People who work or study alone at a desk want a small companion to look at and play with in breaks. The product is a desktop companion robot with a screen for a face: a seated figure with a head, arms, legs and an antenna at each ear. It shows moods, plays simple games and shows pictures streamed over 2.4 GHz Wi-Fi. It answers a tap on its head. Its expression comes from the face alone, so it need not move or speak.

It is used indoors at 10 to 35 °C, away from a charger for most of the day. People pick it up, poke it and knock it off the desk. The user sits with the eyes about 400 mm above the desk and 500 mm in front of the figure, and must see the whole picture from there. No screws or access panels may show from the front. The battery and electronics must be replaceable with a screwdriver.

| Target | Value |
|---|---|
| Yearly volume | 300 |
| Size, height × width × depth | at most 100 × 105 × 95 mm |
| Mass | at most 80 g |
| Lit picture | at least 18 × 9 mm |
| Running time, moods and games | 6 h |
| Running time, streaming | 2 h |
| Charging | USB-C, 5 V; plug body up to 12.35 × 6.5 mm |
| Plug pushed in or pulled out | 20 N |
| Hand pressing down on the head | 50 N |
| Finger pressing an antenna toward the head | 10 N |
| Push sideways on a palm, or back on a sole | 20 N |
| Stands without toppling on a slope | 20°, any direction |
| Fall from a desk | 0.75 m, still works |

---

Heights are from the desk. Distances to the back (y) are from the figure's origin, near the middle of its seat.

**What the brief asks of the structure**

The figure weighs under 1 N, so handling sets the loads: 50 N on the crown, 20 N through the USB socket, and fingers on whatever sticks out. The electronics need room for a display, a radio, a cell and a charging port. There is no driven axis. The only moving part is the power switch's slider.

**1. It props itself on its hands**

The seat's flat ends at y = 10.8 mm, and a hand meets the crown at y = 1.7, 87 mm up. On seat and feet alone, that hand would tip the figure over backward once it pushes more than atan(9.1/87) = 6° rearward of straight down. I put the arms behind the body with the palms flat on the desk. Support then reaches about y = 44, and the limit rises to atan(42/87) = 26°. The nearest edge of the support is now at the side, about 35 mm from the centre. Even with all the mass at the head's centre, the figure stands on a slope of up to atan(35/65) = 28°.

**2. The head leans back 11°**

The user looks down on the face at about 33°. The glass lies 2.8 mm behind the window's edge (2.4 of plastic less a 0.3 chamfer, and 0.7 of squeezed foam), and the window leaves 2.05 mm above the lit area. An upright face would start to hide the top row at atan(2.05/2.8) = 36°, which leaves almost nothing for a user who sits closer. Leaning back 11° brings the view to 22°. The neck is set so that a press on the crown passes only 2.2 mm behind its centre.

**3. A small OLED, and a cell in the head**

An LED matrix of this size has too few dots for pictures. A 0.96 inch OLED of 128 × 64 dots lights 21.7 × 10.9 mm.

- Moods and games run with the radio off at about 35 mA, or 0.13 W. Streaming takes about 110 mA.
- A 350 mAh pouch with 315 mAh usable gives 315/35 = 9.0 h and 315/110 = 2.9 h. Worn to 80% of its capacity, it still streams for 252/110 = 2.3 h. That takes at least 110 × 2/(0.9 × 0.8) = 306 mAh for 2 h; a 250 mAh pouch would fall to 180/110 = 1.6 h.
- The cell would sit lower in the torso, but it is 31.5 mm long and the hollow there is 29.2 wide and 23.8 deep, with the power board across it. It goes across the head, between display and controller. There its 7 mm of thickness leave 2.8 mm to the controller's board, so it has room to swell.
- The torso keeps the charger, and the USB socket, lamp and switch, which face backward.

**4. A touch pad instead of a button**

A button needs a hole and a moving cap where the hand presses hardest. A capacitive board, 18 × 15 mm, senses through a closed roof. The roof is 1.4 mm thick over the board and 3 mm round it. I estimate 15 MPa across the printed layers at 50 N, against about 25 that they bear; this is still to be tested. A 1 mm roof would nearly double the stress, by (1.4/1)² = 2, and fail.

**5. Printed PLA, split by print direction**

Moulding would need eleven tools for 300 figures a year. Filament printing in PLA needs none, and allows closed hollows and bosses. It asks for a flat to stand on, sloped roofs, and layers that run along slender parts. Hence 15 prints of 11 kinds:

- **Head shell:** printed face down, open at the back. The cover's joint lies in the rear rounding, behind the head's widest section, so it can't be seen from the front. A removable face would put the joint in full view.
- **Torso:** printed upright, with a sloped roof inside and a gabled opening in the back.
- **Arms:** palm down on supports.
- **Legs:** standing on the ankle. One shape serves both sides.
- **Feet:** sole up, on a flat cut 4.4 mm behind the middle. A foot in one piece with its leg could not be printed this way up without supports.
- **Antennas:** flat, so that the layers run along the blade.

**6. Flat pegs set the glued joints**

A round peg would let a limb turn while the glue sets. Shoulders and hips have 9 × 4 mm pegs on edge, ankles 8 × 5, ears 10 × 3. With 0.1 mm of play a side, each holds its angle within 2°. The neck has a 16 mm spigot with a pointed key.

- **Palm, 20 N:** the moment at the shoulder is 20 × √(29² + 22²) = 730 N·mm. If the peg took it alone it would see about 32 MPa; PLA bears about 50 along its layers. The ball's face against the torso shares the load.
- **Sole, 20 N at the toe's tip:** 20 × 24 = 480 N·mm, or 9 MPa in the ankle's plug, across the layers. It also twists the hip's peg, at 480/(0.25 × 9 × 4²) = 13 MPa.
- **Antenna, 10 N at its tip:** 10 × 17/(6.2 × 2.6²/6) = 24 MPa, along the layers. The tips end 2 mm below the top of the head, so a level hand coming down meets the head first.

**7. The plug's force goes into the torso**

The power board slides into two grooves. Pushed in, its shoulders meet the backs of the hip bosses, at about 10 MPa on the more loaded side. Pulled out, its rear edge meets the torso's cover. The socket sits off centre, so the worst of the four screws takes about 10 N, under 1 MPa of thread shear over 3 mm. The cover's 1 mm floor below the port bends at up to 20 × 1.8/(13 × 1²/6) = 17 MPa. A 13 × 7.4 mm recess with corners of 0.3 mm admits the plug's body; corners of 2.5 mm would stop a body rounded by less than 1.2 mm. The socket's nose has 0.28 mm of play at each side in the cover's opening, and 0.27 above and below. With all of that taken up, a square body keeps (13 − 12.35)/2 − 0.28 = 0.04 mm at its side and (7.4 − 6.5)/2 − 0.27 = 0.18 mm above. Its corner then lies √(0.26² + 0.12²) = 0.29 mm from the centre of the rounding, just inside the 0.3. The switch's lever stands 3 mm proud so that a fingertip can work it beside the plug.

**8. The cell's tray is made for the fall**

A fall of 0.75 m stopped in 2 mm is 375 g. Cell, tray and controller weigh about 17 g, so they pull with about 62 N. A screw at each end, in line with the cell's middle, takes 31 N. The screw heads are sunk 0.6 mm below the bed and covered by the foam tape, so they can't dent the pouch.

**Bought parts**

- OLED module, 702030 cell of 350 mAh with protection and thermistor, ESP32-C3 radio module.
- USB-C socket, slide switch, two-colour charge lamp.
- Eight 2 × 6 and six 1.4 × 4 tapping screws.
- Connectors: JST SH of 3, 4 and 6 ways, and a Molex PicoBlade for the cell, so that no lead fits the wrong socket on the controller.

**Leads**

Sixteen wires make four leads: six through the neck, four to the display, three to the touch board, three from the cell. The neck's six-way plug is 8.1 mm across its corners and passes a 10 mm bore. A loop in that lead lets the power board come out of the back.

**Order of assembly**

1. Plug the neck lead into the power board, feed it up the neck, slide the board in and screw on the torso's cover.
2. Glue feet to legs, then legs and arms to the torso. Let the glue set on a flat plate, so that seat, heels and palms lie in one plane.
3. Fit foam mask, display and touch board in the head shell.
4. Pass the lead through the head's floor and glue the head on.
5. Screw in the tray, tape down the cell, screw on the controller. Push in the plugs, the cell's last.
6. Load the firmware through the USB port and test.
7. Screw on the head's cover; glue on ear discs and antennas.

For service, four screws open the head and four open the torso. The cell lies under the controller, behind two more screws. The display is reached last, after cell and tray.

**Check against the brief**

- Volume, 300: met; no tooling, and one printer has 8760/300 = 29 h for each figure.
- Size: met, 89 × 94 × 84 mm, within 100 × 105 × 95.
- Mass: about 73 g by the drawn volumes; to be weighed; it depends on the infill and may come close to 80 g; if it passes that, the feet need less infill.
- Picture: met, 21.7 × 10.9 mm, wholly visible from the stated seat.
- Running time: 9.0 h and 2.9 h by calculation, or 7.2 h and 2.3 h with the cell worn to 80% of its capacity; to be tested. The 110 mA has still to be measured; a worn cell streams for 2 h at up to 252/2 = 126 mA.
- USB-C plug body: a square body fits as drawn, but with board and cover off centre by their play the 0.04 mm left is less than prints vary by; the recess must be widened before release.
- Charging, 5 V: planned at 0.12 A, so at least 350/120 = 2.9 h; the charger isn't in the model yet and is to be tested.
- Plug, 20 N: the board's stops and the cover's screws hold by calculation; the socket's solder joints are to be tested.
- Crown, 50 N: to be tested.
- Antenna, 10 N: the blade holds by calculation, at 24 MPa; its glue is to be tested.
- Palm and sole, 20 N: the pegs hold by calculation; the glued sockets are to be tested.
- Slope, 20°: met, 28° at the side.
- Fall: to be tested.
- Wi-Fi, 2.4 GHz: to be tested; the cell's foil lies about 4 mm from the module's antenna and can detune it. If the range falls short, a module with a separate antenna must replace it.
- Indoors, 10 to 35 °C: the prints stand it, well below PLA's softening; the running times are to be tested at 10 °C, where a cell gives less.
- Screws and panels hidden from the front: met; both covers and their eight screws face backward.
- Battery and electronics by screwdriver: met; foam and tape are peeled by hand.

Weak spots that remain: a lone fingertip, 3.2 mm wide, may not bear the palm's 20 N; this stays open until its bending is worked out and, if need be, the finger thickened. The glued limbs can't be replaced cleanly. PLA softens near 60 °C, so the figure must not be left in a hot car.

design.py (build123d, millimetres) builds the pieces and their assembly, and ends with product, the parts list, where each made piece names the folder of its shop programs. Its other words: bodies: what moves as one, the first standing still; joins: how the copies of a body hold; joints: a tree, each at 0 in the pose drawn; holds_by: the pair that keeps a setting, or hand, or load; cables: drawn only; order: each copy with the way it comes from, and how far; show: about six seconds of the product at work; yearly: how many are made in a year; spec: the ratings, loads, sizes and flows of such a product. Part 1 of 2:

FILE: design.py
"""Desk companion robot: a seated, printed figure with an OLED face, a touch pad in its crown and a rechargeable cell."""

import math
from functools import cache

from build123d import *


UP = (Align.CENTER, Align.CENTER, Align.MIN)
SIDES = (-1, 1)
WALL = 1.4
PLAY = 0.15  # a side, in glued sockets
KEY_PLAY, PEG_R = 0.1, 0.8  # play a side, and corners, of the flat pegs that set limbs and ears within 2 degrees
LEAD_IN, MOUTH = 0.4, 0.3  # chamfers on pegs and at the mouths of holes

# Head, about its own centre; y runs to the back
HEAD_W, HEAD_D, HEAD_H, HEAD_R = 45, 46, 43, 9.5
HEAD_Y, HEAD_Z, HEAD_LEAN = 1, 65, 11
FACE_T = 2.4
WINDOW_W, WINDOW_H, WINDOW_R, WINDOW_Z = 25, 15, 2, 3.4
SEAM_Y = 18.8  # the cover's seam lies in the rear rounding
HATCH_W, HATCH_H, HATCH_R = 39.2, 37.2, 6.6
LIP_T, LIP_L, LIP_PLAY, RIM_W = 1.2, 2.4, 0.2, 0.7  # the cover's lips and its blunt rim
BOSS_X, BOSS_Z, BOSS_W, BOSS_L = 16.5, 13.2, 5, 7  # corner bosses for the cover
RAIL_Z, RAIL_T, RAIL_X, RAIL_END = 7, 1.6, 17, -6  # side ribs that guide mask and display and place the tray
SOCKET_PAD, PAD_GAP = 20.4, 0.4  # thickened floor round the neck's spigot, and its gap to the cover's lip
CROWN_T, CROWN_FRONT, CROWN_REAR = 3, -14, 9  # the roof is thickened round the touch board, which senses through the plain wall

# Tapping screws 2 x 6 and, for the display and the torso's cover, 1.4 x 4
SCREW, SMALL_SCREW = (2, 6, 3.8, 1.6), (1.4, 4, 2.7, 1.1)  # diameter, length, the head's diameter and height
PILOT_D, PILOT_L, CLEAR_D, SINK_D, SINK_FLOOR = 1.6, 6, 2.4, 4.3, 1
SMALL_PILOT_D, SMALL_PILOT_L, SMALL_CLEAR_D, SMALL_SINK_D = 1.1, 3.6, 1.7, 3.2

# Ears
EAR_Y, EAR_Z, EAR_D, EAR_T, EAR_EDGE = 1.5, 2, 14.8, 3.2, 0.9
EAR_PEG_W, EAR_PEG_T, EAR_PEG_L = 10, 3, 2  # wide across the antenna
BLADE_L, BLADE_W, BLADE_END_D, BLADE_T, BLADE_SUNK, BLADE_TILT = 20.8, 6.2, 7, 2.6, 0.6, 26
BUTTON_D, BUTTON_H, BUTTON_AT = 5.4, 0.8, 20.4

# Torso and neck
TORSO_W, CHEST_Y, BACK_Y, CHEST_H, BACK_H = 32, -15.8, 13, 29, 37.5
TORSO_R, TOP_R, SEAT_R = 3, 2.8, 2.2
BACK_R = 7
NECK_Y = 2.6  # behind the head's centre
NECK_ROWS = [(12.2, 28), (13.1, 35), (11.2, 46)]  # radius and height of the neck's arc
NECK_BLEND = 0.6  # into the torso's top
NECK_ROOM_ROWS = [(27, 20), (35, 20), (42, 6)]  # height and width of the neck's hollow
SPIGOT_D, SPIGOT_L, SPIGOT_KEY, BORE_D = 16, 4, 9.4, 10  # the bore passes the neck lead's six-way plug
ROOM_BACK, ROOM_R, ROOM_EAVES = 9.4, 3, 16  # the torso's hollow
DOOR, REBATE = (22.6, 6.8, 21.2, 8.2), (24.6, 2.4, 25.4, 6.6)  # width, sill, top and gable of the opening in the back and of its cover's seat
DOOR_Y, DOOR_BOSS_W, DOOR_BOSS_L = 10.8, 4.6, 4.6
DOOR_SCREW_X, DOOR_SCREW_ZS = 8.6, (5.1, 18.4)  # below and above the power board, whose pull they share
GROOVE_LIP, GROOVE_PLAY = 0.9, 0.2
PORT_W, PORT_H, GRIP_W, GRIP_H, PORT_FLOOR = 9.5, 3.8, 13, 7.4, 1  # for a USB-C plug and its grip
LEVER_PLAY_X, LEVER_PLAY_Z = 0.7, 0.5  # a side, round the switch's lever over its whole travel

# Arms, about the point of the desk under the shoulder; x runs outward. The two are mirror images
SHOULDER_X, SHOULDER_Y, SHOULDER_Z, SHOULDER_D = 19, 3, 25, 14.6
WRIST = (8.2, 18.8, 8)
ARM_D, CUFF_D, CUFF_L, CUFF_R, WRIST_D = 9.6, 11.8, 3.6, 1.5, 8.8
PALM_ROWS = [  # centre, heading, width, thickness
    ((10.8, 22.4, 4.4), (0.55, 0.7, -0.4), 11.4, 8),
    ((13.2, 26, 3.3), (0.7, 0.7, -0.1), 14.6, 6.8),
    ((15.2, 29, 2.8), (0.8, 0.6, 0), 15.8, 5.6),
    ((16.8, 30.6, 2.6), (0.8, 0.6, 0), 13.6, 4.2),
    ((17.8, 31.8, 2.5), (0.8, 0.6, 0), 8, 2.6),
    ((18, 32.2, 2.5), (0.8, 0.6, 0), 2, 1),
]
FINGERS = [  # root, tip, the diameters there, and the blend into the palm; the thumb first
    ((12.4, 23, 3), (23, 20, 1.4), 5, 3.6, 1.5),
    ((14.4, 26.2, 3), (25.8, 30, 1.5), 4.2, 4, 1),
    ((13.6, 29.4, 3), (23.6, 36.6, 1.4), 3.8, 3.7, 0.7),
    ((10.8, 29.6, 3), (20, 40.6, 1.2), 3.4, 3.2, 0.5),
]
PEG_W, PEG_T, PEG_L = 9, 4, 4  # shoulders and hips, on edge

# Legs and feet
HIP_X, HIP_Y, HIP_Z, HIP_D = 18.2, -9.4, 8, 12.6
THIGH_D, CALF_D, ANKLE_D = 10, 11.8, 9
ANKLE_W, ANKLE_T, ANKLE_L = 8, 5, 4  # the ankle's plug in the foot
FOOT_W, FOOT_T, FOOT_H, FOOT_Y, TOE_H, HEEL_R = 21.6, 14.6, 32, -31.4, 14, 1.6
FOOT_BACK = 4.4  # the flat that it is printed on, behind its middle

# Display: 0.96 inch OLED module, 128 x 64
OLED_W, OLED_T, OLED_HOLES, OLED_HOLE_D = 27.2, 1.2, 23.5, 2
GLASS_W, GLASS_H, GLASS_T = 26.7, 19.3, 1.6
LIT_UP = 2  # the lit area, 21.7 x 10.9, lies this far above the board's middle
HEADER_UP, HEADER_PITCH = 12.1, 2.54
FLEX_W, FLEX_T, FLEX_NOTCH = 12, 0.2, 1.6
EYE, EYE_R, EYE_GAP, EYE_LINE, EYE_DOWN, PIXEL_T = 7.2, 2, 2, 0.6, 1.8, 0.05
POST_D, PIN_D, PIN_L = 3, 1.7, 2  # two posts end in a pin, two take a screw
MASK_W, MASK_H, MASK_SETBACK = 28.4, 19.4, 0.1  # against dust and stray light; all of it lies behind the face, clear of the window
MASK_T, MASK_SQUEEZED = 1, 0.7  # drawn unsqueezed

# Cell 702030 and its tray
CELL_L, CELL_W, CELL_T, CELL_BOARD_L, CELL_ROOM = 31.5, 20, 7, 4.5, 0.5
TRAY_Y, TRAY_W, TRAY_T, FENCE_T, FENCE_H = -13.8, 38, 4, 1.2, 5
TRAY_SCREW_X, TRAY_FLOOR = 17, 1.8  # a screw at each end of the cell, its head sunk below the tray's bed
TAPE_W, TAPE_T = 12, 1  # the tape runs the whole tray, and covers those heads
STANDOFF_D, REST_D, REST_AT = 4.6, 3, (-9.5, 12.2)

# Boards, each seen from its parts' side
BOARD_T, BOARD_R = 1, 1
WING_W, WING_H, TAB_W, TAB_H = 36, 20.8, 27.4, 32  # controller board and tray pass between the corner bosses
CONTROLLER_Y, CONTROLLER_HOLE, CONTROLLER_HOLE_D = 1, (10.4, 13.1), 2.2
NOTCH_X, NOTCH_W, NOTCH_L = 3, 6, 3.6  # for the display's lead
RADIO_AT, RADIO_L, RADIO_W, RADIO_T, CAN_L, CAN_W, CAN_H = (-8, 0), 20, 18, 0.8, 12.3, 15.7, 2.4  # ESP32-C3-WROOM-02
DISPLAY_SOCKET, NECK_SOCKET, TOUCH_SOCKET, CELL_SOCKET = (7, 7, 0), (7.6, -6.2, 0), (13.4, 1.4, 0), (15.2, -5.6, 90)  # x, y, turn
TOUCH_W, TOUCH_L, TOUCH_Y, TOUCH_OUT = 18, 15, -3.5, (NOTCH_X, 4.4)
POWER_W, POWER_FRONT, POWER_REAR, POWER_Z, TONGUE_W, TONGUE_FRONT = 22, -5.6, 10.6, 9.4, 17, -13
USB_X, SWITCH_X, SWITCH_Y, POWER_SOCKET = -4.7, 5.7, 8.4, (-2, -9.6, 0)

# USB-C socket, 16 contacts
USB_W, USB_H, USB_L, USB_SHELL, USB_DEPTH, USB_TONGUE = 8.94, 3.26, 7.35, 0.3, 6.2, (6.7, 4.5, 0.7)
USB_LEG_X, USB_LEG_ROWS, USB_SLOT_W = 4.32, [(1.075, 1.4), (-3.105, 1.7)], 0.6  # rows: y, and the length of the board's slot
USB_PEG_X, USB_PEG_Y, USB_PEG_D, USB_PEG_HOLE_D = 2.89, -2.605, 0.5, 0.65

# Charge lamp: a 3 mm LED whose legs are bent over the switch, so that it looks out of the torso's cover
LAMP_X, LAMP_Y, LAMP_Z = 4.4, 4.5, 16.8  # where its legs stand, and the height of its axis
LAMP_D, LAMP_L, LAMP_FLANGE_D, LAMP_FLANGE_T, LAMP_PROUD = 3, 5.3, 3.8, 1, 0.3
LAMP_PITCH, LAMP_LEG, LAMP_HOLE_D = 2.54, 0.5, 0.9

# Slide switch, right angle
SLIDE_SWITCH_L = 8.5  # body length along the travel
SLIDE_SWITCH_W = 3.7  # body width
SLIDE_SWITCH_H = 3.5  # body height, along the lever
SLIDE_SWITCH_TURN = 90  # 0: lever up from the board, 90: lever level with the board
SLIDE_SWITCH_MID = 1.85  # height of the body's middle above the board
SLIDE_SWITCH_LEVER = 6  # how far the lever stands out: 3 past the cover, for a fingertip beside the USB plug
SLIDE_SWITCH_LEVER_X = 2  # lever size along the travel
SLIDE_SWITCH_LEVER_Y = 1.5  # lever size across
SLIDE_SWITCH_TRAVEL = 2  # travel from one position to the next
SLIDE_SWITCH_WAYS = 2  # positions
SLIDE_SWITCH_PINS = [[-2.5, 0], [0, 0], [2.5, 0]]  # pins' places on the board, x and y
SLIDE_SWITCH_PEGS = []  # x of the frame's solder legs, if it has them
SLIDE_SWITCH_PIN = 0.6  # pin width
SWITCH_HOLE_D = 0.9

# Each lead has a plug of its own size: JST SH with 3 ways for the touch board, 4 for the display and 6 for the neck. 28 AWG wire
SH_PITCH, SH_T, SH_H, SH_NOSE_T, SH_NOSE_L, SH_MATED = 1, 2.9, 4.25, 1.7, 3, 6.3
PLUG_KEY = 0.4
PLUG_GRIP = 0.04  # the plug's friction lock
WIRE_D = 0.8

# The cell's plug is a Molex PicoBlade, too thick for any of the SH sockets
PICO_PITCH, PICO_W, PICO_T, PICO_H, PICO_MATED, PICO_NOSE_W, PICO_NOSE_T, PICO_NOSE_L = 1.25, 5.5, 3.2, 4.2, 5.7, 4.3, 2.3, 2.6
PICO_PIN_Y, PICO_PIN_D, PICO_PIN_L, PICO_HOLE_D = -0.45, 0.3, 2.3, 0.5

# Places
FACE_IN = FACE_T - HEAD_D / 2
OLED_Y, OLED_Z = FACE_IN + MASK_SQUEEZED + GLASS_T, WINDOW_Z - LIT_UP
TOUCH_Z = HEAD_H / 2 - WALL
USB_Y = DOOR_Y + PORT_FLOOR - USB_L / 2
POWER_TOP = POWER_Z + BOARD_T
LEG_L = HIP_Y - FOOT_Y - FOOT_BACK
CORNERS = [(x * BOSS_X, z * BOSS_Z) for x in SIDES for z in SIDES]
DOOR_SCREWS = [(s * DOOR_SCREW_X, z) for z in DOOR_SCREW_ZS for s in SIDES]
TRAY_SCREWS = [(s * TRAY_SCREW_X, 0) for s in SIDES]
OLED_SCREWS = [(s * OLED_HOLES / 2, s * OLED_HOLES / 2) for s in SIDES]
OLED_PINS = [(-x, y) for x, y in OLED_SCREWS]
CONTROLLER_HOLES = [(CONTROLLER_HOLE[0], s * CONTROLLER_HOLE[1]) for s in SIDES]
USB_LEGS = [(s * USB_LEG_X, y, slot) for s in SIDES for y, slot in USB_LEG_ROWS]
USB_PEGS = [(s * USB_PEG_X, USB_PEG_Y) for s in SIDES]
LAMP_LEGS = [(s * LAMP_PITCH / 2, 0) for s in SIDES]
PICO_PINS = [(k * PICO_PITCH, PICO_PIN_Y) for k in (-1, 0, 1)]
HEAD = Location((0, HEAD_Y, HEAD_Z), (-HEAD_LEAN, 0, 0))
NECK_SEAT = HEAD * Pos(0, NECK_Y, -HEAD_H / 2)


def rearward(y, z=0):
    """A plane across the figure, seen from behind: its z points to the back."""
    return Plane((0, y, z), x_dir=(-1, 0, 0), z_dir=(0, 1, 0))


def ear_plane(side):
    """On the side of the head: z points outward, y along the antenna."""
    return Plane(Pos(side * HEAD_W / 2, EAR_Y, EAR_Z) * Rot(-BLADE_TILT, 0, 0) * Plane((0, 0, 0), x_dir=(0, side, 0), z_dir=(side, 0, 0)).location)


def flanks(builder):
    """The outermost flat face on each side."""
    faces = builder.faces().filter_by(Axis.X).sort_by(Axis.X)
    return faces[0], faces[-1]


def mouths(*faces):
    """The edges of the holes in these faces."""
    return [edge for face in faces for wire in face.inner_wires() for edge in wire.edges()]


def peg_section(width, thickness, play=0):
    """A flat tenon, wide along x."""
    with BuildSketch() as section:
        RectangleRounded(width + 2 * play, thickness + 2 * play, PEG_R + play)
    return section.sketch


def flat_peg(width, thickness, length):
    """Along z, with a lead-in at its tip."""
    section = peg_section(width, thickness)
    with BuildPart() as peg:
        extrude(section, amount=length)
        chamfer(peg.faces().sort_by(Axis.Z)[-1].edges(), LEAD_IN)
    return peg.part


def spigot_section(play=0):
    """Round, with a blunt point to the back that keys the head."""
    r = SPIGOT_D / 2 + play
    with BuildSketch() as section:
        with Locations((0, r * math.sqrt(0.5))):
            Rectangle(r, r, rotation=45)
        split(bisect_by=Plane.ZX.offset(SPIGOT_KEY + play), keep=Keep.BOTTOM)
        Circle(r)
    return section.sketch


def blade_outline(play=0):
    with BuildSketch() as outline:
        with Locations((0, 0), (0, BLADE_L)):
            Circle(BLADE_END_D / 2 + play)
        with Locations((0, BLADE_L / 2)):
            Rectangle(BLADE_W + 2 * play, BLADE_L)
        fillet([v for v in outline.vertices() if abs(abs(v.X) - BLADE_W / 2 - play) < 0.01], BLADE_L / 2)
    return outline.sketch


def cross_outline(width, height):
    """A rectangle whose corners are cut out to pass the head's bosses."""
    with BuildSketch() as outline:
        Rectangle(width, WING_H)
        Rectangle(TAB_W, height)
    return outline.sketch


def gabled(width, sill, top, gable, play=0):
    """An opening in an upright wall that prints without supports."""
    with BuildSketch() as outline:
        with Locations((0, sill)):
            Rectangle(width, top - sill, align=(Align.CENTER, Align.MIN))
        chamfer(outline.vertices().group_by(Axis.Y)[-1], gable)
        if play:
            offset(amount=-play, kind=Kind.INTERSECTION)
    return outline.sketch


@cache
def head_skin(wall=0):
    with BuildPart() as skin:
        Box(HEAD_W - 2 * wall, HEAD_D - 2 * wall, HEAD_H - 2 * wall)
        fillet(skin.edges(), HEAD_R - wall)
    return skin.part


@cache
def torso_column():
    """The torso's plan, drawn up past its top. Shoulders and hips are cut to it."""
    with BuildPart() as column:
        with BuildSketch() as plan:
            with Locations((0, CHEST_Y)):
                Rectangle(TORSO_W, BACK_Y - CHEST_Y, align=(Align.CENTER, Align.MIN))
            fillet(plan.vertices().group_by(Axis.Y)[-1], BACK_R)
            fillet(plan.vertices().group_by(Axis.Y)[0], TORSO_R)
        extrude(amount=HEAD_Z)
    return column.part


def head_room():
    """The head's hollow, less all that is printed inside the shell."""
    with BuildPart() as room:
        add(head_skin(WALL))
        split(bisect_by=rearward(FACE_IN))
        with BuildSketch(rearward(SEAM_Y - LIP_L)):
            RectangleRounded(HATCH_W, HATCH_H, HATCH_R)
        extrude(amount=HEAD_R)
        # corner bosses, sloped toward the face
        inner, outer = BOSS_X - BOSS_W / 2, HEAD_W / 2
        with BuildSketch(*[Plane.XY.offset(s * BOSS_Z) for s in SIDES]):
            Polygon((inner, SEAM_Y), (inner, SEAM_Y - BOSS_L), (outer, SEAM_Y - BOSS_L - outer + inner), (outer, SEAM_Y), align=None)
            mirror(about=Plane.YZ)
        extrude(amount=BOSS_W / 2, both=True, mode=Mode.SUBTRACT)
        # side ribs
        guide = MASK_W / 2 + PLAY
        with BuildSketch(*[Plane.XY.offset(s * RAIL_Z) for s in SIDES]):
            Polygon((guide, FACE_IN), (outer, FACE_IN), (outer, RAIL_END), (RAIL_X + 1, RAIL_END), (RAIL_X, RAIL_END - 1), (RAIL_X, TRAY_Y),
                    (guide + 1, TRAY_Y), (guide, TRAY_Y - 1), align=None)
            mirror(about=Plane.YZ)
        extrude(amount=RAIL_T / 2, both=True, mode=Mode.SUBTRACT)
        # bosses for the tray, between the ribs
        with BuildSketch(rearward(FACE_IN)):
            with Locations(*[(s * (guide + outer) / 2, 0) for s in SIDES]):
                Rectangle(outer - guide, BOSS_W)
        extrude(amount=TRAY_Y - FACE_IN, mode=Mode.SUBTRACT)
        # thickened crown, sloped toward the face
        roof, under = HEAD_H / 2, HEAD_H / 2 - CROWN_T
        with BuildSketch(Plane.YZ):
            Polygon((CROWN_FRONT - CROWN_T, roof), (CROWN_FRONT, under), (CROWN_REAR, under), (CROWN_REAR, roof), align=None)
        extrude(amount=outer, both=True, mode=Mode.SUBTRACT)
        # floor pad, which ends short of the cover's lip
        with BuildSketch(Plane.XY.offset(-HEAD_H / 2)):
            with Locations((0, NECK_Y)):
                RectangleRounded(SOCKET_PAD, SOCKET_PAD, 1, rotation=45)
            split(bisect_by=Plane.ZX.offset(SEAM_Y - LIP_L - PAD_GAP), keep=Keep.BOTTOM)
        extrude(amount=SPIGOT_L, mode=Mode.SUBTRACT)
    return room.part


def make_head_shell():
    room, spigot, peg = head_room(), spigot_section(PLAY), peg_section(EAR_PEG_W, EAR_PEG_T, KEY_PLAY)
    with BuildPart() as shell:
        add(head_skin())
        split(bisect_by=rearward(SEAM_Y), keep=Keep.BOTTOM)
        add(room, mode=Mode.SUBTRACT)
        # window
        with BuildSketch(rearward(-HEAD_D / 2, WINDOW_Z)):
            RectangleRounded(WINDOW_W, WINDOW_H, WINDOW_R)
        extrude(amount=FACE_T, mode=Mode.SUBTRACT)
        # posts for the display: two pins place it, two screws hold it
        with Locations(rearward(FACE_IN, OLED_Z)):
            with GridLocations(OLED_HOLES, OLED_HOLES, 2, 2):
                Cylinder(POST_D / 2, OLED_Y - FACE_IN, align=UP)
        with Locations(rearward(OLED_Y, OLED_Z)):
            with Locations(*OLED_PINS):
                Cylinder(PIN_D / 2, PIN_L - LEAD_IN, align=UP)
                with Locations((0, 0, PIN_L - LEAD_IN)):
                    Cone(PIN_D / 2, PIN_D / 2 - MOUTH, LEAD_IN, align=UP)
            with Locations(*OLED_SCREWS):
                CounterSinkHole(SMALL_PILOT_D / 2, SMALL_PILOT_D / 2 + MOUTH, SMALL_PILOT_L, 90)
        # pocket for the touch board, with a ramp at its rear end
        front, rear = (TOUCH_Y + s * (TOUCH_L / 2 + 2 * PLAY) for s in SIDES)
        deep = CROWN_T - WALL
        with BuildSketch(Plane.YZ):
            Polygon((front, TOUCH_Z - deep), (rear + 1.5 * deep, TOUCH_Z - deep), (rear, TOUCH_Z), (front, TOUCH_Z), align=None)
        extrude(amount=TOUCH_W / 2 + 2 * PLAY, both=True, mode=Mode.SUBTRACT)
        # socket for the neck
        with BuildSketch(Plane((0, NECK_Y, -HEAD_H / 2))):
            add(spigot)
        extrude(amount=SPIGOT_L, mode=Mode.SUBTRACT)
        # sockets for the ears
        with BuildSketch(*[ear_plane(s) for s in SIDES]):
            add(peg)
        extrude(amount=-EAR_PEG_L, mode=Mode.SUBTRACT)
        face, floor = shell.faces().sort_by(Axis.Y)[0], shell.faces().sort_by(Axis.Z)[0]
        chamfer(mouths(face, floor, *flanks(shell)), MOUTH)
        # pilot holes for the cover and the tray
        for y, holes in ((SEAM_Y, CORNERS), (TRAY_Y, TRAY_SCREWS)):
            with Locations(rearward(y)):
                with Locations(*holes):
                    CounterSinkHole(PILOT_D / 2, PILOT_D / 2 + MOUTH, PILOT_L, 90)
    return shell.part


def make_head_cover():
    lips = cross_outline(HATCH_W - 2 * LIP_PLAY, HATCH_H - 2 * LIP_PLAY)
    inside = cross_outline(HATCH_W - 2 * (LIP_PLAY + LIP_T), HATCH_H - 2 * (LIP_PLAY + LIP_T))
    with BuildPart() as cover:
        add(head_skin())
        with BuildSketch(rearward(SEAM_Y)):
            RectangleRounded(HATCH_W + 2 * RIM_W, HATCH_H + 2 * RIM_W, HATCH_R + RIM_W)
        extrude(amount=HEAD_R, mode=Mode.INTERSECT)
        # hollow, but for the corners
        with BuildPart(mode=Mode.SUBTRACT):
            with BuildSketch(rearward(SEAM_Y)):
                add(inside)
            extrude(amount=HEAD_D / 2 - SEAM_Y)
            add(head_skin(WALL), mode=Mode.INTERSECT)
        # a lip along each side
        with BuildSketch(rearward(SEAM_Y)):
            add(lips)
            add(inside, mode=Mode.SUBTRACT)
        extrude(amount=-LIP_L)
        chamfer(cover.edges().group_by(Axis.Y)[0], MOUTH)
        with Locations(rearward(HEAD_D / 2)):
            with Locations(*CORNERS):
                CounterBoreHole(CLEAR_D / 2, SINK_D / 2, HEAD_D / 2 - SEAM_Y - SINK_FLOOR, HEAD_D / 2 - SEAM_Y)
    return cover.part


def make_ear_disc():
    peg, channel = flat_peg(EAR_PEG_W, EAR_PEG_T, EAR_PEG_L), blade_outline(KEY_PLAY)
    with BuildPart() as disc:
        Cylinder(EAR_D / 2, EAR_T, align=UP)
        chamfer(disc.edges().sort_by(Axis.Z)[-1], EAR_EDGE)
        fillet(disc.edges().sort_by(Axis.Z)[0], LEAD_IN)
        with BuildSketch(Plane.XY.offset(EAR_T)):
            add(channel)
        extrude(amount=-BLADE_SUNK, mode=Mode.SUBTRACT)
        add(peg, rotation=(180, 0, 0))
    return disc.part


def make_antenna():
    outline = blade_outline()
    with BuildPart() as blade:
        extrude(outline, amount=BLADE_T)
        fillet(blade.faces().sort_by(Axis.Z)[-1].edges(), LEAD_IN)
        with Locations((0, BUTTON_AT, BLADE_T)):
            Cylinder(BUTTON_D / 2, BUTTON_H, align=UP)
        fillet(blade.faces().sort_by(Axis.Z)[-1].edges(), BUTTON_H / 2)
    return blade.part


def torso_room():
    """The torso's hollow: a box, a sloped roof and the way up the neck, less the board's rails and the bosses for hips and cover."""
    neck_y, front, half = NECK_SEAT.position.Y, CHEST_Y + WALL, TORSO_W / 2 - WALL
    with BuildPart() as room:
        with BuildSketch(Plane.XY.offset(WALL)):
            with Locations((0, (front + ROOM_BACK) / 2)):
                RectangleRounded(2 * half, ROOM_BACK - front, ROOM_R)
        extrude(amount=ROOM_EAVES - WALL)
        chamfer(room.faces().sort_by(Axis.Z)[0].edges(), 1)
        with BuildSketch(Plane.XY.offset(ROOM_EAVES)):
            with Locations((0, (front + ROOM_BACK) / 2)):
                RectangleRounded(2 * half, ROOM_BACK - front, ROOM_R)
        for z, width in NECK_ROOM_ROWS:
            with BuildSketch(Plane((0, neck_y, z))):
                RectangleRounded(width, width, 0.45 * width)
        loft(ruled=True)
        # rails, with a groove whose roof slopes
        edge, lip = POWER_W / 2 + GROOVE_PLAY, POWER_W / 2 - GROOVE_LIP
        eaves = POWER_TOP + edge - lip
        with BuildSketch(rearward(POWER_FRONT)):
            Polygon((lip, 0), (half, 0), (half, eaves + 1), (lip, eaves + 1), (lip, eaves), (edge, POWER_TOP), (edge, POWER_Z), (lip, POWER_Z), align=None)
            mirror(about=Plane.YZ)
        extrude(amount=ROOM_BACK - POWER_FRONT, mode=Mode.SUBTRACT)
        # bosses for the hips; their backs stop the board against the push of the USB plug
        stop = (TONGUE_W + BOARD_R) / 2
        with BuildSketch(rearward(front)):
            with Locations(*[(s * (stop + half) / 2, 0) for s in SIDES]):
                Rectangle(half - stop, HIP_Z + PEG_W / 2 + WALL, align=(Align.CENTER, Align.MIN))
        extrude(amount=POWER_FRONT - front, mode=Mode.SUBTRACT)
        # bosses for the cover's screws: the lower pair stands under the sill, the upper follows the gable of the opening
        width, sill, top, gable = DOOR
        ridge, inner, crown = width / 2 + top - gable, DOOR_SCREW_X - DOOR_BOSS_W / 2, max(DOOR_SCREW_ZS) + DOOR_BOSS_W / 2
        with BuildSketch(rearward(DOOR_Y)):
            Polygon((inner, 0), (half, 0), (half, sill), (inner, sill), align=None)
            Polygon((inner, ridge - inner), (half, ridge - half), (half, crown), (inner, crown), align=None)
            mirror(about=Plane.YZ)
        extrude(amount=-DOOR_BOSS_L, mode=Mode.SUBTRACT)
    return room.part


def make_torso():
    slope = math.degrees(math.atan2(BACK_H - CHEST_H, BACK_Y - CHEST_Y))
    neck_foot = (0, NECK_SEAT.position.Y, 0)
    column, room, spigot, peg = torso_column(), torso_room(), spigot_section(), peg_section(PEG_W, PEG_T, KEY_PLAY)
    door, rebate = gabled(*DOOR), gabled(*REBATE)
    with BuildPart() as torso:
        add(column)
        split(bisect_by=Plane(Location((0, CHEST_Y, CHEST_H), (slope, 0, 0))), keep=Keep.BOTTOM)
        fillet(torso.faces().sort_by(Axis.Z)[-1].edges(), TOP_R)
        fillet(torso.faces().sort_by(Axis.Z)[0].edges(), SEAT_R)
        # neck, blended in and cut to the lean of the head
        with BuildSketch(Plane(neck_foot, x_dir=(1, 0, 0), z_dir=(0, -1, 0))):
            with BuildLine():
                ThreePointArc(*NECK_ROWS)
                Polyline(NECK_ROWS[-1], (0, NECK_ROWS[-1][1]), (0, NECK_ROWS[0][1]), NECK_ROWS[0])
            make_face()
        revolve(axis=Axis(neck_foot, (0, 0, 1)))
        fillet(torso.edges(Select.NEW), NECK_BLEND)
        split(bisect_by=Plane(NECK_SEAT), keep=Keep.BOTTOM)
        with BuildSketch(Plane(NECK_SEAT)):
            add(spigot)
        extrude(amount=SPIGOT_L)
        chamfer(torso.faces().sort_by(Axis.Z)[-1].edges(), 2 * LEAD_IN)
        add(room, mode=Mode.SUBTRACT)
        with Locations(NECK_SEAT * Pos(0, 0, SPIGOT_L)):
            CounterSinkHole(BORE_D / 2, BORE_D / 2 + LEAD_IN, 3 * SPIGOT_L, 90)
        # opening and rebate in the back
        with BuildSketch(rearward(ROOM_BACK)):
            add(door)
        extrude(amount=BACK_Y - ROOM_BACK, mode=Mode.SUBTRACT)
        with BuildSketch(rearward(DOOR_Y)):
            add(rebate)
        extrude(amount=BACK_Y - DOOR_Y, mode=Mode.SUBTRACT)
        with Locations(rearward(DOOR_Y)):
            with Locations(*DOOR_SCREWS):
                CounterSinkHole(SMALL_PILOT_D / 2, SMALL_PILOT_D / 2 + MOUTH, SMALL_PILOT_L, 90)
        # sockets for the arms, and blind ones for the legs
        with BuildSketch(Plane.YZ):
            with Locations((SHOULDER_Y, SHOULDER_Z)):
                add(peg, rotation=90)
        extrude(amount=TORSO_W / 2, both=True, mode=Mode.SUBTRACT)
        with BuildSketch(*[Plane.YZ.offset(s * TORSO_W / 2) for s in SIDES]):
            with Locations((HIP_Y, HIP_Z)):
                add(peg, rotation=90)
        extrude(amount=PEG_L + LEAD_IN, both=True, mode=Mode.SUBTRACT)
        chamfer(mouths(*flanks(torso)), MOUTH)
    return torso.part


def make_torso_cover():
    column, outline = torso_column(), gabled(*REBATE, PLAY)
    with BuildPart() as cover:
        with BuildSketch(rearward(DOOR_Y)):
            add(outline)
        extrude(amount=BACK_Y - DOOR_Y)
        add(column, mode=Mode.INTERSECT)
        with BuildSketch(rearward(DOOR_Y, POWER_TOP)):
            with Locations((-USB_X, USB_H / 2)):
                RectangleRounded(PORT_W, PORT_H, 1.5)
            with Locations((-SWITCH_X, SLIDE_SWITCH_MID)):
                RectangleRounded(SLIDE_SWITCH_LEVER_X + SLIDE_SWITCH_TRAVEL + 2 * LEVER_PLAY_X, SLIDE_SWITCH_LEVER_Y + 2 * LEVER_PLAY_Z, 0.4)
        extrude(amount=BACK_Y - DOOR_Y, mode=Mode.SUBTRACT)
        with BuildSketch(rearward(DOOR_Y + PORT_FLOOR, POWER_TOP)):
            with Locations((-USB_X, USB_H / 2)):
                RectangleRounded(GRIP_W, GRIP_H, 0.3)  # a plug's grip may have nearly square corners
        extrude(amount=BACK_Y - DOOR_Y, mode=Mode.SUBTRACT)
        with Locations(rearward(DOOR_Y, LAMP_Z) * Location((-LAMP_X, 0, 0), (180, 0, 0))):
            CounterSinkHole(LAMP_D / 2 + PLAY, LAMP_D / 2 + PLAY + MOUTH, BACK_Y - DOOR_Y, 90)
        with Locations(rearward(BACK_Y)):
            with Locations(*DOOR_SCREWS):
                CounterBoreHole(SMALL_CLEAR_D / 2, SMALL_SINK_D / 2, BACK_Y - DOOR_Y - SINK_FLOOR, BACK_Y - DOOR_Y)
    return cover.part


def finger(root, tip, root_d, tip_d):
    """A cone between two balls."""
    along = Vector(tip) - Vector(root)
    taper = math.asin((root_d - tip_d) / 2 / along.length)
    rim = Vector(math.sin(taper), math.cos(taper))
    end = Vector(along.length, 0)
    with BuildPart() as body:
        with BuildSketch(Plane(root, x_dir=along, z_dir=Vector(0, 0, 1).cross(along))):
            with BuildLine():
                RadiusArc((-root_d / 2, 0), rim * root_d / 2, root_d / 2)
                Line(rim * root_d / 2, end + rim * tip_d / 2)
                RadiusArc(end + rim * tip_d / 2, end + (tip_d / 2, 0), tip_d / 2)
                Line(end + (tip_d / 2, 0), (-root_d / 2, 0))
            make_face()
        revolve(axis=Axis(root, along))
    return body.part


@cache
def make_left_arm():
    shoulder = Vector(0, 0, SHOULDER_Z)
    reach = Vector(WRIST) - shoulder
    fingers, peg = [(finger(*row), blend) for *row, blend in FINGERS], flat_peg(PEG_W, PEG_T, PEG_L)
    torso = Pos(-SHOULDER_X, -SHOULDER_Y, 0) * torso_column()
    with BuildPart() as arm:
        # hand
        for centre, heading, width, thickness in [(WRIST, reach, WRIST_D, WRIST_D), *PALM_ROWS]:
            with BuildSketch(Plane(centre, x_dir=Vector(heading).cross(Vector(0, 0, 1)), z_dir=heading)):
                Ellipse(width / 2, thickness / 2)
        loft()
        for one, blend in fingers:
            add(one)
            fillet(arm.edges(Select.NEW), blend)
        split(bisect_by=Plane.XY)
        with BuildPart(Plane(WRIST, z_dir=reach)) as cuff:
            Cylinder(CUFF_D / 2, CUFF_L)
            fillet(cuff.edges().filter_by(GeomType.CIRCLE), CUFF_R)
        # arm and shoulder
        with BuildSketch(Plane(shoulder, z_dir=reach)):
            Circle(ARM_D / 2)
        extrude(amount=reach.length)
        with Locations(Plane(shoulder, x_dir=(-1, 0, 0), z_dir=(0, reach.Y, reach.Z))):
            Sphere(SHOULDER_D / 2)
        add(torso, mode=Mode.SUBTRACT)
        with Locations((TORSO_W / 2 - SHOULDER_X, 0, SHOULDER_Z)):
            add(peg, rotation=(0, -90, 0))
    return arm.part


def make_right_arm():
    with BuildPart() as arm:
        add(mirror(make_left_arm(), about=Plane.YZ, mode=Mode.PRIVATE))
    return arm.part


def make_leg():
    """About the hip's centre. Turned over, it is the other leg."""
    peg, plug = flat_peg(PEG_W, PEG_T, PEG_L), flat_peg(ANKLE_W, ANKLE_T, ANKLE_L)
    torso = Pos(-HIP_X, -HIP_Y, -HIP_Z) * torso_column()
    with BuildPart() as leg:
        thigh = (-math.sqrt(HIP_D**2 - THIGH_D**2) / 2, THIGH_D / 2)
        with BuildSketch(Plane.YZ):
            with BuildLine():
                ThreePointArc((HIP_D / 2, 0), (0, HIP_D / 2), thigh)
                ThreePointArc(thigh, (-LEG_L / 2 - 1, CALF_D / 2), (-LEG_L, ANKLE_D / 2))
                Polyline((-LEG_L, ANKLE_D / 2), (-LEG_L, 0), (HIP_D / 2, 0))
            make_face()
        revolve(axis=Axis.Y)
        add(torso, mode=Mode.SUBTRACT)
        with Locations((0, -LEG_L, 0)):
            add(plug, rotation=(90, 0, 90))
        with Locations((TORSO_W / 2 - HIP_X, 0, 0)):
            add(peg, rotation=(0, -90, 0))
    return leg.part


def make_foot():
    """It is printed sole up, so that its layers draw nested ovals on the crown of the sole."""
    socket = peg_section(ANKLE_W, ANKLE_T, KEY_PLAY)
    with BuildPart() as foot:
        with BuildSketch(Plane.YZ) as half:
            with Locations((0, FOOT_H - TOE_H)):
                Ellipse(FOOT_W / 2, TOE_H)
            Rectangle(FOOT_W, FOOT_H - TOE_H, align=(Align.CENTER, Align.MIN))
            fillet(half.vertices().group_by(Axis.Y)[0], HEEL_R)
            split(bisect_by=Plane.YZ)
        revolve(axis=Axis.Z)
        scale(by=(1, FOOT_T / FOOT_W, 1))
        split(bisect_by=rearward(FOOT_BACK), keep=Keep.BOTTOM)
        with BuildSketch(rearward(FOOT_BACK, HIP_Z)):
            add(socket, rotation=90)
        extrude(amount=-ANKLE_L, mode=Mode.SUBTRACT)
        chamfer(mouths(foot.faces().sort_by(Axis.Y)[-1]), MOUTH)
    return foot.part


def make_cell_tray():
    rise = CONTROLLER_Y - TRAY_Y
    fence = CELL_W / 2 + CELL_ROOM + FENCE_T / 2
    rests = [(REST_AT[0], s * REST_AT[1]) for s in SIDES]
    with BuildPart() as tray:
        with BuildSketch() as plate:
            Rectangle(TRAY_W, WING_H)
            Rectangle(TAB_W, 2 * fence + FENCE_T)
            fillet([v for v in plate.vertices() if abs(v.X) == TAB_W / 2 and abs(v.Y) < fence], BOARD_R)
            with Locations((CONTROLLER_HOLE[0], 0)):
                Rectangle(STANDOFF_D, 2 * CONTROLLER_HOLE[1])
            with Locations(*TRAY_SCREWS):
                Circle(CLEAR_D / 2, mode=Mode.SUBTRACT)
            with GridLocations(2 * (RAIL_X - PLAY + 2), 2 * RAIL_Z, 2, 2):
                Rectangle(4, RAIL_T + 2 * PLAY, mode=Mode.SUBTRACT)
        extrude(amount=TRAY_T)
        # seats for the screws' heads, open to the ends
        with BuildSketch(Plane.XY.offset(TRAY_FLOOR)):
            with Locations(*[(s * (TRAY_SCREW_X + SINK_D / 2), 0) for s in SIDES]):
                SlotCenterToCenter(SINK_D, SINK_D)
        extrude(amount=TRAY_T - TRAY_FLOOR, mode=Mode.SUBTRACT)
        with GridLocations(0, 2 * fence, 1, 2):
            Box(2 * CONTROLLER_HOLE[0], FENCE_T, TRAY_T + FENCE_H, align=UP)
        with Locations(*rests):
            Cylinder(REST_D / 2, rise, align=UP)
        with Locations(*CONTROLLER_HOLES):
            Cylinder(STANDOFF_D / 2, rise, align=UP)
            with Locations((0, 0, rise)):
                CounterSinkHole(PILOT_D / 2, PILOT_D / 2 + MOUTH, PILOT_L, 90)
    return tray.part


def mask_outline():
    """Black foam round the window. Two notches place it against the display's upper posts."""
    post_x, post_y = OLED_HOLES / 2, OLED_HOLES / 2 - LIT_UP
    with BuildSketch() as outline:
        Rectangle(MASK_W, MASK_H)
        with Locations(*[(s * (post_x + POST_D), post_y + POST_D) for s in SIDES]):
            RectangleRounded(3 * POST_D, 3 * POST_D, POST_D / 2, mode=Mode.SUBTRACT)
        fillet([v for v in outline.vertices() if abs(v.X) == MASK_W / 2], 1)
        RectangleRounded(WINDOW_W + 2 * MASK_SETBACK, WINDOW_H + 2 * MASK_SETBACK, WINDOW_R + MASK_SETBACK, mode=Mode.SUBTRACT)
    return outline.sketch


def make_display_mask():
    outline = mask_outline()
    with BuildPart() as mask:
        extrude(outline, amount=MASK_T)
    return mask.part


def make_cell_tape():
    with BuildPart() as tape:
        with BuildSketch():
            RectangleRounded(TRAY_W, TAPE_W, 1)
        extrude(amount=TAPE_T)
    return tape.part


def make_controller_board():
    cross = cross_outline(WING_W, TAB_H)
    with BuildPart() as board:
        with BuildSketch() as outline:
            add(cross)
            with Locations((NOTCH_X, TAB_H / 2)):
                Rectangle(NOTCH_W, 2 * NOTCH_L, mode=Mode.SUBTRACT)
            fillet(outline.vertices(), BOARD_R)
        extrude(amount=BOARD_T)
        with Locations(*CONTROLLER_HOLES):
            Hole(CONTROLLER_HOLE_D / 2)
        with Locations(Location(CELL_SOCKET[:2], CELL_SOCKET[2])):
            with Locations(*PICO_PINS):
                Hole(PICO_HOLE_D / 2)
    return board.part


def make_touch_board():
    with BuildPart() as board:
        with BuildSketch():
            RectangleRounded(TOUCH_W, TOUCH_L, BOARD_R)
        extrude(amount=BOARD_T)
    return board.part


def make_power_board():
    with BuildPart() as board:
        with BuildSketch() as outline:
            with Locations((0, POWER_REAR)):
                Rectangle(POWER_W, POWER_REAR - POWER_FRONT, align=(Align.CENTER, Align.MAX))
                Rectangle(TONGUE_W, POWER_REAR - TONGUE_FRONT, align=(Align.CENTER, Align.MAX))
            fillet(outline.vertices(), BOARD_R / 2)
            for x, y, slot in USB_LEGS:
                with Locations((USB_X + x, USB_Y + y)):
                    SlotOverall(slot, USB_SLOT_W, rotation=90, mode=Mode.SUBTRACT)
        extrude(amount=BOARD_T)
        with Locations((USB_X, USB_Y)):
            with Locations(*USB_PEGS):
                Hole(USB_PEG_HOLE_D / 2)
        with Locations((LAMP_X, LAMP_Y)):
            with Locations(*LAMP_LEGS):
                Hole(LAMP_HOLE_D / 2)
        with Locations((SWITCH_X, SWITCH_Y)):
            with Locations(*map(tuple, SLIDE_SWITCH_PINS)):
                Hole(SWITCH_HOLE_D / 2)
    return board.part


# Bought parts


def make_display_board():
    """The glass lies on z = 0 and looks toward -z."""
    with BuildPart() as board:
        with BuildSketch():
            RectangleRounded(OLED_W, OLED_W, 0.8)
            with Locations((0, -OLED_W / 2)):
                Rectangle(FLEX_W + 2, 2 * FLEX_NOTCH, mode=Mode.SUBTRACT)
        extrude(amount=OLED_T)
        with GridLocations(OLED_HOLES, OLED_HOLES, 2, 2):
            Hole(OLED_HOLE_D / 2)
        with Locations((0, HEADER_UP)):
            with GridLocations(HEADER_PITCH, 0, 4, 1):
                Hole(0.5)
        with Locations((0, 3, OLED_T)):  # regulator and charge pump
            with GridLocations(3.6, 4, 6, 2):
                Box(1, 1.8, 0.8, align=UP)
    return board.part


def make_display_glass():
    with BuildPart() as glass:
        Box(GLASS_W, GLASS_H, GLASS_T, align=(Align.CENTER, Align.CENTER, Align.MAX))
    return glass.part


def make_display_flex():
    """From the glass round the board's lower edge to its back."""
    fold = FLEX_NOTCH - OLED_W / 2
    with BuildPart() as flex:
        with BuildSketch(Plane.YZ) as section:
            Polygon((-GLASS_H / 2, 0), (-GLASS_H / 2, -FLEX_T), (fold - FLEX_T, -FLEX_T), (fold - FLEX_T, OLED_T + FLEX_T), (-5, OLED_T + FLEX_T),
                    (-5, OLED_T), (fold, OLED_T), (fold, 0), align=None)
        extrude(amount=FLEX_W / 2, both=True)
    return flex.part


def make_display_light():
    """The lit pixels of half an eye. They lie inside the glass and are drawn as a film on it"""
    with BuildPart() as light:
        with BuildSketch() as patch:
            with Locations((0, EYE_LINE / 2)):
                Rectangle(EYE, (EYE - EYE_LINE) / 2, align=(Align.CENTER, Align.MIN))
            fillet(patch.vertices().group_by(Axis.Y)[-1], EYE_R)
        extrude(amount=-PIXEL_T)
    return light.part


def make_cell():
    with BuildPart() as cell:
        with Locations((-CELL_BOARD_L / 2, 0)):
            Box(CELL_L - CELL_BOARD_L, CELL_W, CELL_T, align=UP)
        fillet(cell.edges().filter_by(Axis.X), 0.3 * CELL_T)
        fillet(cell.faces().sort_by(Axis.X)[0].edges(), 0.12 * CELL_T)
    return cell.part


def make_cell_protection():
    with BuildPart() as board:
        with Locations(((CELL_L - CELL_BOARD_L) / 2, 0, CELL_T / 2)):
            Box(CELL_BOARD_L, CELL_W - 1.5, CELL_T - 1.4)
        fillet(board.faces().sort_by(Axis.X)[-1].edges(), 0.5)
    return board.part


def make_radio_module():
    """The antenna is the bare end at -x."""
    with BuildPart() as module:
        Box(RADIO_L, RADIO_W, RADIO_T, align=UP)
        with Locations(((RADIO_L - CAN_L) / 2 - 1, 0, RADIO_T)):
            Box(CAN_L, CAN_W, CAN_H, align=UP)
        fillet(module.faces().sort_by(Axis.Z)[-1].edges(), 0.3)
    return module.part


def make_usb_socket():
    """Its mouth looks toward +y."""
    with BuildPart() as socket:
        with BuildSketch(rearward(USB_L / 2, USB_H / 2)):
            RectangleRounded(USB_W, USB_H, 1.3)
        extrude(amount=-USB_L)
        with Locations(*[(x, y, -BOARD_T) for x, y, _ in USB_LEGS]):
            Box(USB_SHELL, 0.8, BOARD_T + USB_H / 2, align=UP)
        with Locations(*USB_PEGS):
            Cylinder(USB_PEG_D / 2, BOARD_T)
        with BuildSketch(rearward(USB_L / 2, USB_H / 2)):
            RectangleRounded(USB_W - 2 * USB_SHELL, USB_H - 2 * USB_SHELL, 1)
        extrude(amount=-USB_DEPTH, mode=Mode.SUBTRACT)
        with Locations((0, USB_L / 2 - USB_DEPTH, USB_H / 2)):
            Box(*USB_TONGUE, align=(Align.CENTER, Align.MIN, Align.CENTER))
    return socket.part


def make_charge_lamp():
    """It stands on z = 0 by its legs and looks toward +y."""
    rise, base = LAMP_Z - POWER_TOP, BACK_Y + LAMP_PROUD - LAMP_L - LAMP_Y
    with BuildPart() as lamp:
        with Locations(rearward(base, rise)):
            Cylinder(LAMP_FLANGE_D / 2, LAMP_FLANGE_T, align=UP)
            Cylinder(LAMP_D / 2, LAMP_L, align=UP)
        fillet(lamp.edges().sort_by(Axis.Y)[-1], 0.45 * LAMP_D)
        with BuildSketch(*[Plane.YZ.offset(x) for x, _ in LAMP_LEGS]):
            with BuildLine():
                FilletPolyline((0, -2 * BOARD_T), (0, rise), (base, rise), radius=2 * LAMP_LEG)
            trace(line_width=LAMP_LEG)
        extrude(amount=LAMP_LEG / 2, both=True)
    return lamp.part


def make_slide_switch_body():
    run = SLIDE_SWITCH_TRAVEL * (SLIDE_SWITCH_WAYS - 1)
    with BuildPart() as body:
        with Locations(Location((0, 0, SLIDE_SWITCH_MID), (SLIDE_SWITCH_TURN, 0, 0))):
            Box(SLIDE_SWITCH_L - 0.4, SLIDE_SWITCH_W - 0.4, SLIDE_SWITCH_H)  # base
            with Locations((0, 0, 0.4)):
                Box(SLIDE_SWITCH_L, SLIDE_SWITCH_W, SLIDE_SWITCH_H - 0.8)  # steel frame folded round it
            with Locations((0, 0, SLIDE_SWITCH_H / 2)):
                Box(SLIDE_SWITCH_LEVER_X + run + 0.2, SLIDE_SWITCH_LEVER_Y + 0.2, 2, mode=Mode.SUBTRACT)
        with Locations(*[(x, y, -1.2) for x, y in SLIDE_SWITCH_PINS]):
            Box(SLIDE_SWITCH_PIN, 0.4, 4)
        for x in SLIDE_SWITCH_PEGS:
            with Locations((x, 0, -1)):
                Box(0.3, 1.1, 4)
    return body.part


def make_slide_switch_lever():
    with BuildPart() as lever:  # drawn at the -x end of its travel
        with Locations(Location((-SLIDE_SWITCH_TRAVEL * (SLIDE_SWITCH_WAYS - 1) / 2, 0, SLIDE_SWITCH_MID), (SLIDE_SWITCH_TURN, 0, 0))):
            with Locations((0, 0, SLIDE_SWITCH_H / 2 - 0.95)):
                Box(SLIDE_SWITCH_LEVER_X, SLIDE_SWITCH_LEVER_Y, SLIDE_SWITCH_LEVER + 0.95, align=(Align.CENTER, Align.CENTER, Align.MIN))
    return lever.part


def keyed_nose(width, thickness, grip=0):
    """The keyed section that a plug and its socket share."""
    with BuildSketch() as section:
        Rectangle(width + grip, thickness + grip)
        with Locations((0, thickness / 2)):
            Rectangle(width - 2 * SH_PITCH, 2 * PLUG_KEY, mode=Mode.SUBTRACT)
    return section.sketch


def make_socket(ways):
    nose = keyed_nose((ways + 1) * SH_PITCH, SH_NOSE_T)
    with BuildPart() as socket:
        Box((ways + 2) * SH_PITCH, SH_T, SH_H, align=UP)
        with BuildSketch(Plane.XY.offset(SH_H)):
            add(nose)
        extrude(amount=-SH_NOSE_L, mode=Mode.SUBTRACT)
    return socket.part


def make_plug(ways):
    """In its socket's coordinates."""
    nose = keyed_nose((ways + 1) * SH_PITCH, SH_NOSE_T, PLUG_GRIP)
    with BuildPart() as plug:
        with BuildSketch(Plane.XY.offset(SH_H)):
            add(nose)
        extrude(amount=-SH_NOSE_L)
        with Locations((0, 0, SH_H)):
            Box((ways + 1.6) * SH_PITCH, SH_T - 0.1, SH_MATED - SH_H, align=UP)
        with Locations((0, 0, SH_MATED)):
            with GridLocations(SH_PITCH, 0, ways, 1):
                Hole(WIRE_D / 2, 1)
    return plug.part


def make_cell_socket():
    nose = keyed_nose(PICO_NOSE_W, PICO_NOSE_T)
    with BuildPart() as socket:
        Box(PICO_W, PICO_T, PICO_H, align=UP)
        with BuildSketch(Plane.XY.offset(PICO_H)):
            add(nose)
        extrude(amount=-PICO_NOSE_L, mode=Mode.SUBTRACT)
        with Locations(*[(x, y, -PICO_PIN_L) for x, y in PICO_PINS]):
            Cylinder(PICO_PIN_D / 2, PICO_PIN_L, align=UP)
    return socket.part


def make_cell_plug():
    """In its socket's coordinates."""
    nose = keyed_nose(PICO_NOSE_W, PICO_NOSE_T, PLUG_GRIP)
    with BuildPart() as plug:
        with BuildSketch(Plane.XY.offset(PICO_H)):
            add(nose)
        extrude(amount=-PICO_NOSE_L)
        with Locations((0, 0, PICO_H)):
            Box(PICO_W, PICO_T, PICO_MATED - PICO_H, align=UP)
        with Locations((0, 0, PICO_MATED)):
            with GridLocations(PICO_PITCH, 0, len(PICO_PINS), 1):
                Hole(WIRE_D / 2, 1)
    return plug.part


def make_screw(d, length, head_d, head_h):
    with BuildPart() as screw:
        with BuildSketch(Plane.XZ):
            Polygon((0, -length), (0.1 * d, -length), (d / 2, 0.8 * d - length), (d / 2, 0), (head_d / 2, 0),
                    (head_d / 2, 0.6 * head_h), (head_d / 3, head_h), (0, head_h), align=None)
        revolve(axis=Axis.Z)
        with Locations((0, 0, head_h)):
            for turn in (0, 90):
                Box(d, d / 4, head_h, rotation=(0, 0, turn), mode=Mode.SUBTRACT)
    return screw.part


def on_board(board, x, y, turn=0):
    return board * Pos(x, y, BOARD_T) * Rot(0, 0, turn)


DISPLAY = HEAD * rearward(OLED_Y, OLED_Z).location
TRAY = HEAD * rearward(TRAY_Y).location
CELL = TRAY * Pos(0, 0, TRAY_T + TAPE_T)
CONTROLLER = HEAD * rearward(CONTROLLER_Y).location
TOUCH = HEAD * Pos(0, TOUCH_Y, TOUCH_Z) * Rot(0, 180, 0)
POWER = Pos(0, 0, POWER_Z)
SWITCH = on_board(POWER, SWITCH_X, SWITCH_Y, 180)
SIDE_PORT = on_board(TOUCH, *TOUCH_OUT) * Location((0, -SH_H / 2, SH_T / 2), (-90, 0, 0))
POWER_PORT = on_board(POWER, *POWER_SOCKET)
NECK_PORT, DISPLAY_PORT, TOUCH_PORT, CELL_PORT = (on_board(CONTROLLER, *at) for at in (NECK_SOCKET, DISPLAY_SOCKET, TOUCH_SOCKET, CELL_SOCKET))
EARS = [HEAD * ear_plane(s).location for s in SIDES]


def lead(colours, stations):
    """Wires side by side. A station is a frame, the lead's middle and heading in it, and the step from wire to wire."""
    wires = []
    for k, colour in enumerate(colours):
        through = []
        for frame, middle, heading, step in stations:
            point = Vector(middle) + Vector(step) * (k - (len(colours) - 1) / 2)
            through.append(["figure", list((frame * Pos(point)).position), way(frame, heading)])
        wires.append({"d": WIRE_D, "finish": f"{colour} pvc", "through": through})
    return wires


def way(frame, heading):
    return list(((frame * Pos(heading)).position - frame.position).normalized())

if __name__ == "__main__":
    ear_disc, antenna, leg, foot, light = make_ear_disc(), make_antenna(), make_leg(), make_foot(), make_display_light()
    screw, small_screw = make_screw(*SCREW), make_screw(*SMALL_SCREW)
    socket_3, socket_6, plug_3, plug_6 = make_socket(3), make_socket(6), make_plug(3), make_plug(6)
    assembly = Compound(children=[
        Location() * make_torso(),  # Torso-1
        Location() * make_torso_cover(),  # Torso cover-1
        Pos(SHOULDER_X, SHOULDER_Y, 0) * make_left_arm(),  # Left arm-1
        Pos(-SHOULDER_X, SHOULDER_Y, 0) * make_right_arm(),  # Right arm-1
        *[Location((s * HIP_X, HIP_Y, HIP_Z), (0, 90 - 90 * s, 0)) * leg for s in SIDES],  # Leg
        *[Pos(s * HIP_X, FOOT_Y, 0) * foot for s in SIDES],  # Foot
        HEAD * make_head_shell(),  # Head shell-1
        HEAD * make_head_cover(),  # Head cover-1
        *[ear * ear_disc for ear in EARS],  # Ear disc
        *[ear * Pos(0, 0, EAR_T - BLADE_SUNK) * antenna for ear in EARS],  # Antenna
        HEAD * rearward(FACE_IN, WINDOW_Z).location * make_display_mask(),  # Display mask-1
        DISPLAY * make_display_board(),  # Display board-1
        DISPLAY * make_display_glass(),  # Display glass-1
        DISPLAY * make_display_flex(),  # Display flex-1
        *[DISPLAY * Location((s * (EYE + EYE_GAP) / 2, LIT_UP - EYE_DOWN, -GLASS_T), (0, 0, turn)) * light for s in SIDES for turn in (0, 180)],  # Display light
        TRAY * make_cell_tray(),  # Cell tray-1
        TRAY * Pos(0, 0, TRAY_T) * make_cell_tape(),  # Cell tape-1
        CELL * make_cell(),  # Cell-1
        CELL * make_cell_protection(),  # Cell protection-1
        CONTROLLER * make_controller_board(),  # Controller board-1
        on_board(CONTROLLER, *RADIO_AT) * make_radio_module(),  # Radio module-1
        TOUCH * make_touch_board(),  # Touch board-1
        SIDE_PORT * socket_3,  # Side socket-1
        POWER * make_power_board(),  # Power board-1
        on_board(POWER, USB_X, USB_Y) * make_usb_socket(),  # USB socket-1
        SWITCH * make_slide_switch_body(),  # Switch body-1
        SWITCH * make_slide_switch_lever(),  # Switch lever-1
        on_board(POWER, LAMP_X, LAMP_Y) * make_charge_lamp(),  # Charge lamp-1
        *[port * socket_6 for port in (POWER_PORT, NECK_PORT)],  # Six-way socket
        *[port * plug_6 for port in (POWER_PORT, NECK_PORT)],  # Six-way plug
        DISPLAY_PORT * make_socket(4),  # Four-way socket-1
        DISPLAY_PORT * make_plug(4),  # Four-way plug-1
        TOUCH_PORT * socket_3,  # Three-way socket-1
        *[port * plug_3 for port in (TOUCH_PORT, SIDE_PORT)],  # Three-way plug
        CELL_PORT * make_cell_socket(),  # Cell socket-1
        CELL_PORT * make_cell_plug(),  # Cell plug-1
        *[rearward(DOOR_Y + SINK_FLOOR).location * Pos(*hole) * small_screw for hole in DOOR_SCREWS],  # Small screw
        *[DISPLAY * Pos(*hole, OLED_T) * small_screw for hole in OLED_SCREWS],  # Small screw
        *[TRAY * Pos(*hole, TRAY_FLOOR) * screw for hole in TRAY_SCREWS],  # Screw
        *[on_board(CONTROLLER, *hole) * screw for hole in CONTROLLER_HOLES],  # Screw
        *[HEAD * rearward(SEAM_Y + SINK_FLOOR).location * Pos(*corner) * screw for corner in CORNERS],  # Screw
    ])

BACKWARD, UPWARD = way(HEAD, (0, 1, 0)), way(HEAD, (0, 0, 1))
PRINTED = ["Torso", "Torso cover", "Left arm", "Right arm", "Leg", "Foot", "Head shell", "Head cover", "Ear disc", "Antenna", "Cell tray"]
OLED = "OLED display module 0.96 inch, 128 x 64, blue, I2C, 3.3 V 20 mA"
POUCH = "lithium polymer pouch cell 702030, 3.7 V, 350 mAh, with protection board and 10k NTC thermistor, 3 leads"
SLIDE = "slide switch SPDT, 0.5 A 50 V, 8.5 x 3.7, 2 mm travel, lever 6, right angle"
DISPLAY_COPIES = ["Display board-1", "Display glass-1", "Display flex-1", *[f"Display light-{k}" for k in range(1, 5)]]
CONTROLLER_PARTS = ["Radio module-1", "Six-way socket-2", "Four-way socket-1", "Three-way socket-1", "Cell socket-1"]
X, Y, BACK_X = (SH_PITCH, 0, 0), (0, SH_PITCH, 0), (-SH_PITCH, 0, 0)
PLUG_END, INTO, OUT_OF = (0, 0, SH_MATED), (0, 0, -1), (0, 0, 1)

product = {
    "name": "Desk companion robot with a screen face",
    "yearly": 300,
    "pieces": {
        **{name: {"folder": name.lower().replace(" ", "_"), "material": "PLA", "finish": "matt white plastic"} for name in PRINTED},
        "Display mask": {"folder": "display_mask", "material": "foam", "finish": "black foam"},
        "Cell tape": {"folder": "cell_tape", "material": "foam", "finish": "grey foam"},
        "Controller board": {"folder": "controller_board", "material": "FR4", "finish": "green plastic"},
        "Touch board": {"folder": "touch_board", "material": "FR4", "finish": "red plastic"},
        "Power board": {"folder": "power_board", "material": "FR4", "finish": "green plastic"},
        "Display board": {"bought": OLED, "material": "FR4", "finish": "blue plastic", "grams": 1.7},
        "Display glass": {"bought": OLED, "material": "glass", "finish": "#050608 plastic", "grams": 1.6},
        "Display flex": {"bought": OLED, "material": "polyimide", "finish": "#c8861e plastic", "grams": 0.05},
        # no part of its own: the pixels of the bought display that are lit as eyes
        "Display light": {"bought": OLED, "material": "organic LED pixels", "finish": "#20e8ff plastic", "grams": 0.001},
        "Cell": {"bought": POUCH, "material": "foil pouch, lithium polymer", "finish": "silver foil", "grams": 8.4},
        "Cell protection": {"bought": POUCH, "material": "circuit board under polyimide tape", "finish": "yellow tape", "grams": 0.5},
        "Radio module": {"bought": "Wi-Fi controller module ESP32-C3-WROOM-02, 3.3 V", "material": "FR4 with a nickel silver can", "finish": "nickel", "grams": 1.4},
        "USB socket": {"bought": "USB-C socket, 16 contacts, USB 2.0, 5 V 3 A, USB4105", "material": "stainless steel 304", "finish": "nickel", "grams": 0.6},
        "Charge lamp": {"bought": "two-colour LED 3 mm, red and green, 2 leads, 2 V 20 mA, diffused", "material": "epoxy", "finish": "white plastic", "grams": 0.1},
        "Switch body": {"bought": SLIDE, "material": "zinc steel", "finish": "zinc steel", "grams": 0.24},
        "Switch lever": {"bought": SLIDE, "material": "pom", "finish": "black plastic", "grams": 0.04},
        "Six-way socket": {"bought": "JST SH board socket BM06B-SRSS-TB, 1 A", "material": "nylon", "finish": "beige plastic", "grams": 0.14},
        "Four-way socket": {"bought": "JST SH board socket BM04B-SRSS-TB, 1 A", "material": "nylon", "finish": "beige plastic", "grams": 0.1},
        "Three-way socket": {"bought": "JST SH board socket BM03B-SRSS-TB, 1 A", "material": "nylon", "finish": "beige plastic", "grams": 0.08},
        "Side socket": {"bought": "JST SH board socket SM03B-SRSS-TB, side entry, 1 A", "material": "nylon", "finish": "beige plastic", "grams": 0.08},
        "Six-way plug": {"bought": "JST SH plug SHR-06V-S with crimp contacts, 1 A", "material": "nylon", "finish": "white plastic", "grams": 0.08},
        "Four-way plug": {"bought": "JST SH plug SHR-04V-S with crimp contacts, 1 A", "material": "nylon", "finish": "white plastic", "grams": 0.06},
        "Three-way plug": {"bought": "JST SH plug SHR-03V-S with crimp contacts, 1 A", "material": "nylon", "finish": "white plastic", "grams": 0.05},
        "Cell socket": {"bought": "Molex PicoBlade board socket 53047-0310, 1.25 mm pitch, 1 A", "material": "nylon", "finish": "beige plastic", "grams": 0.08},
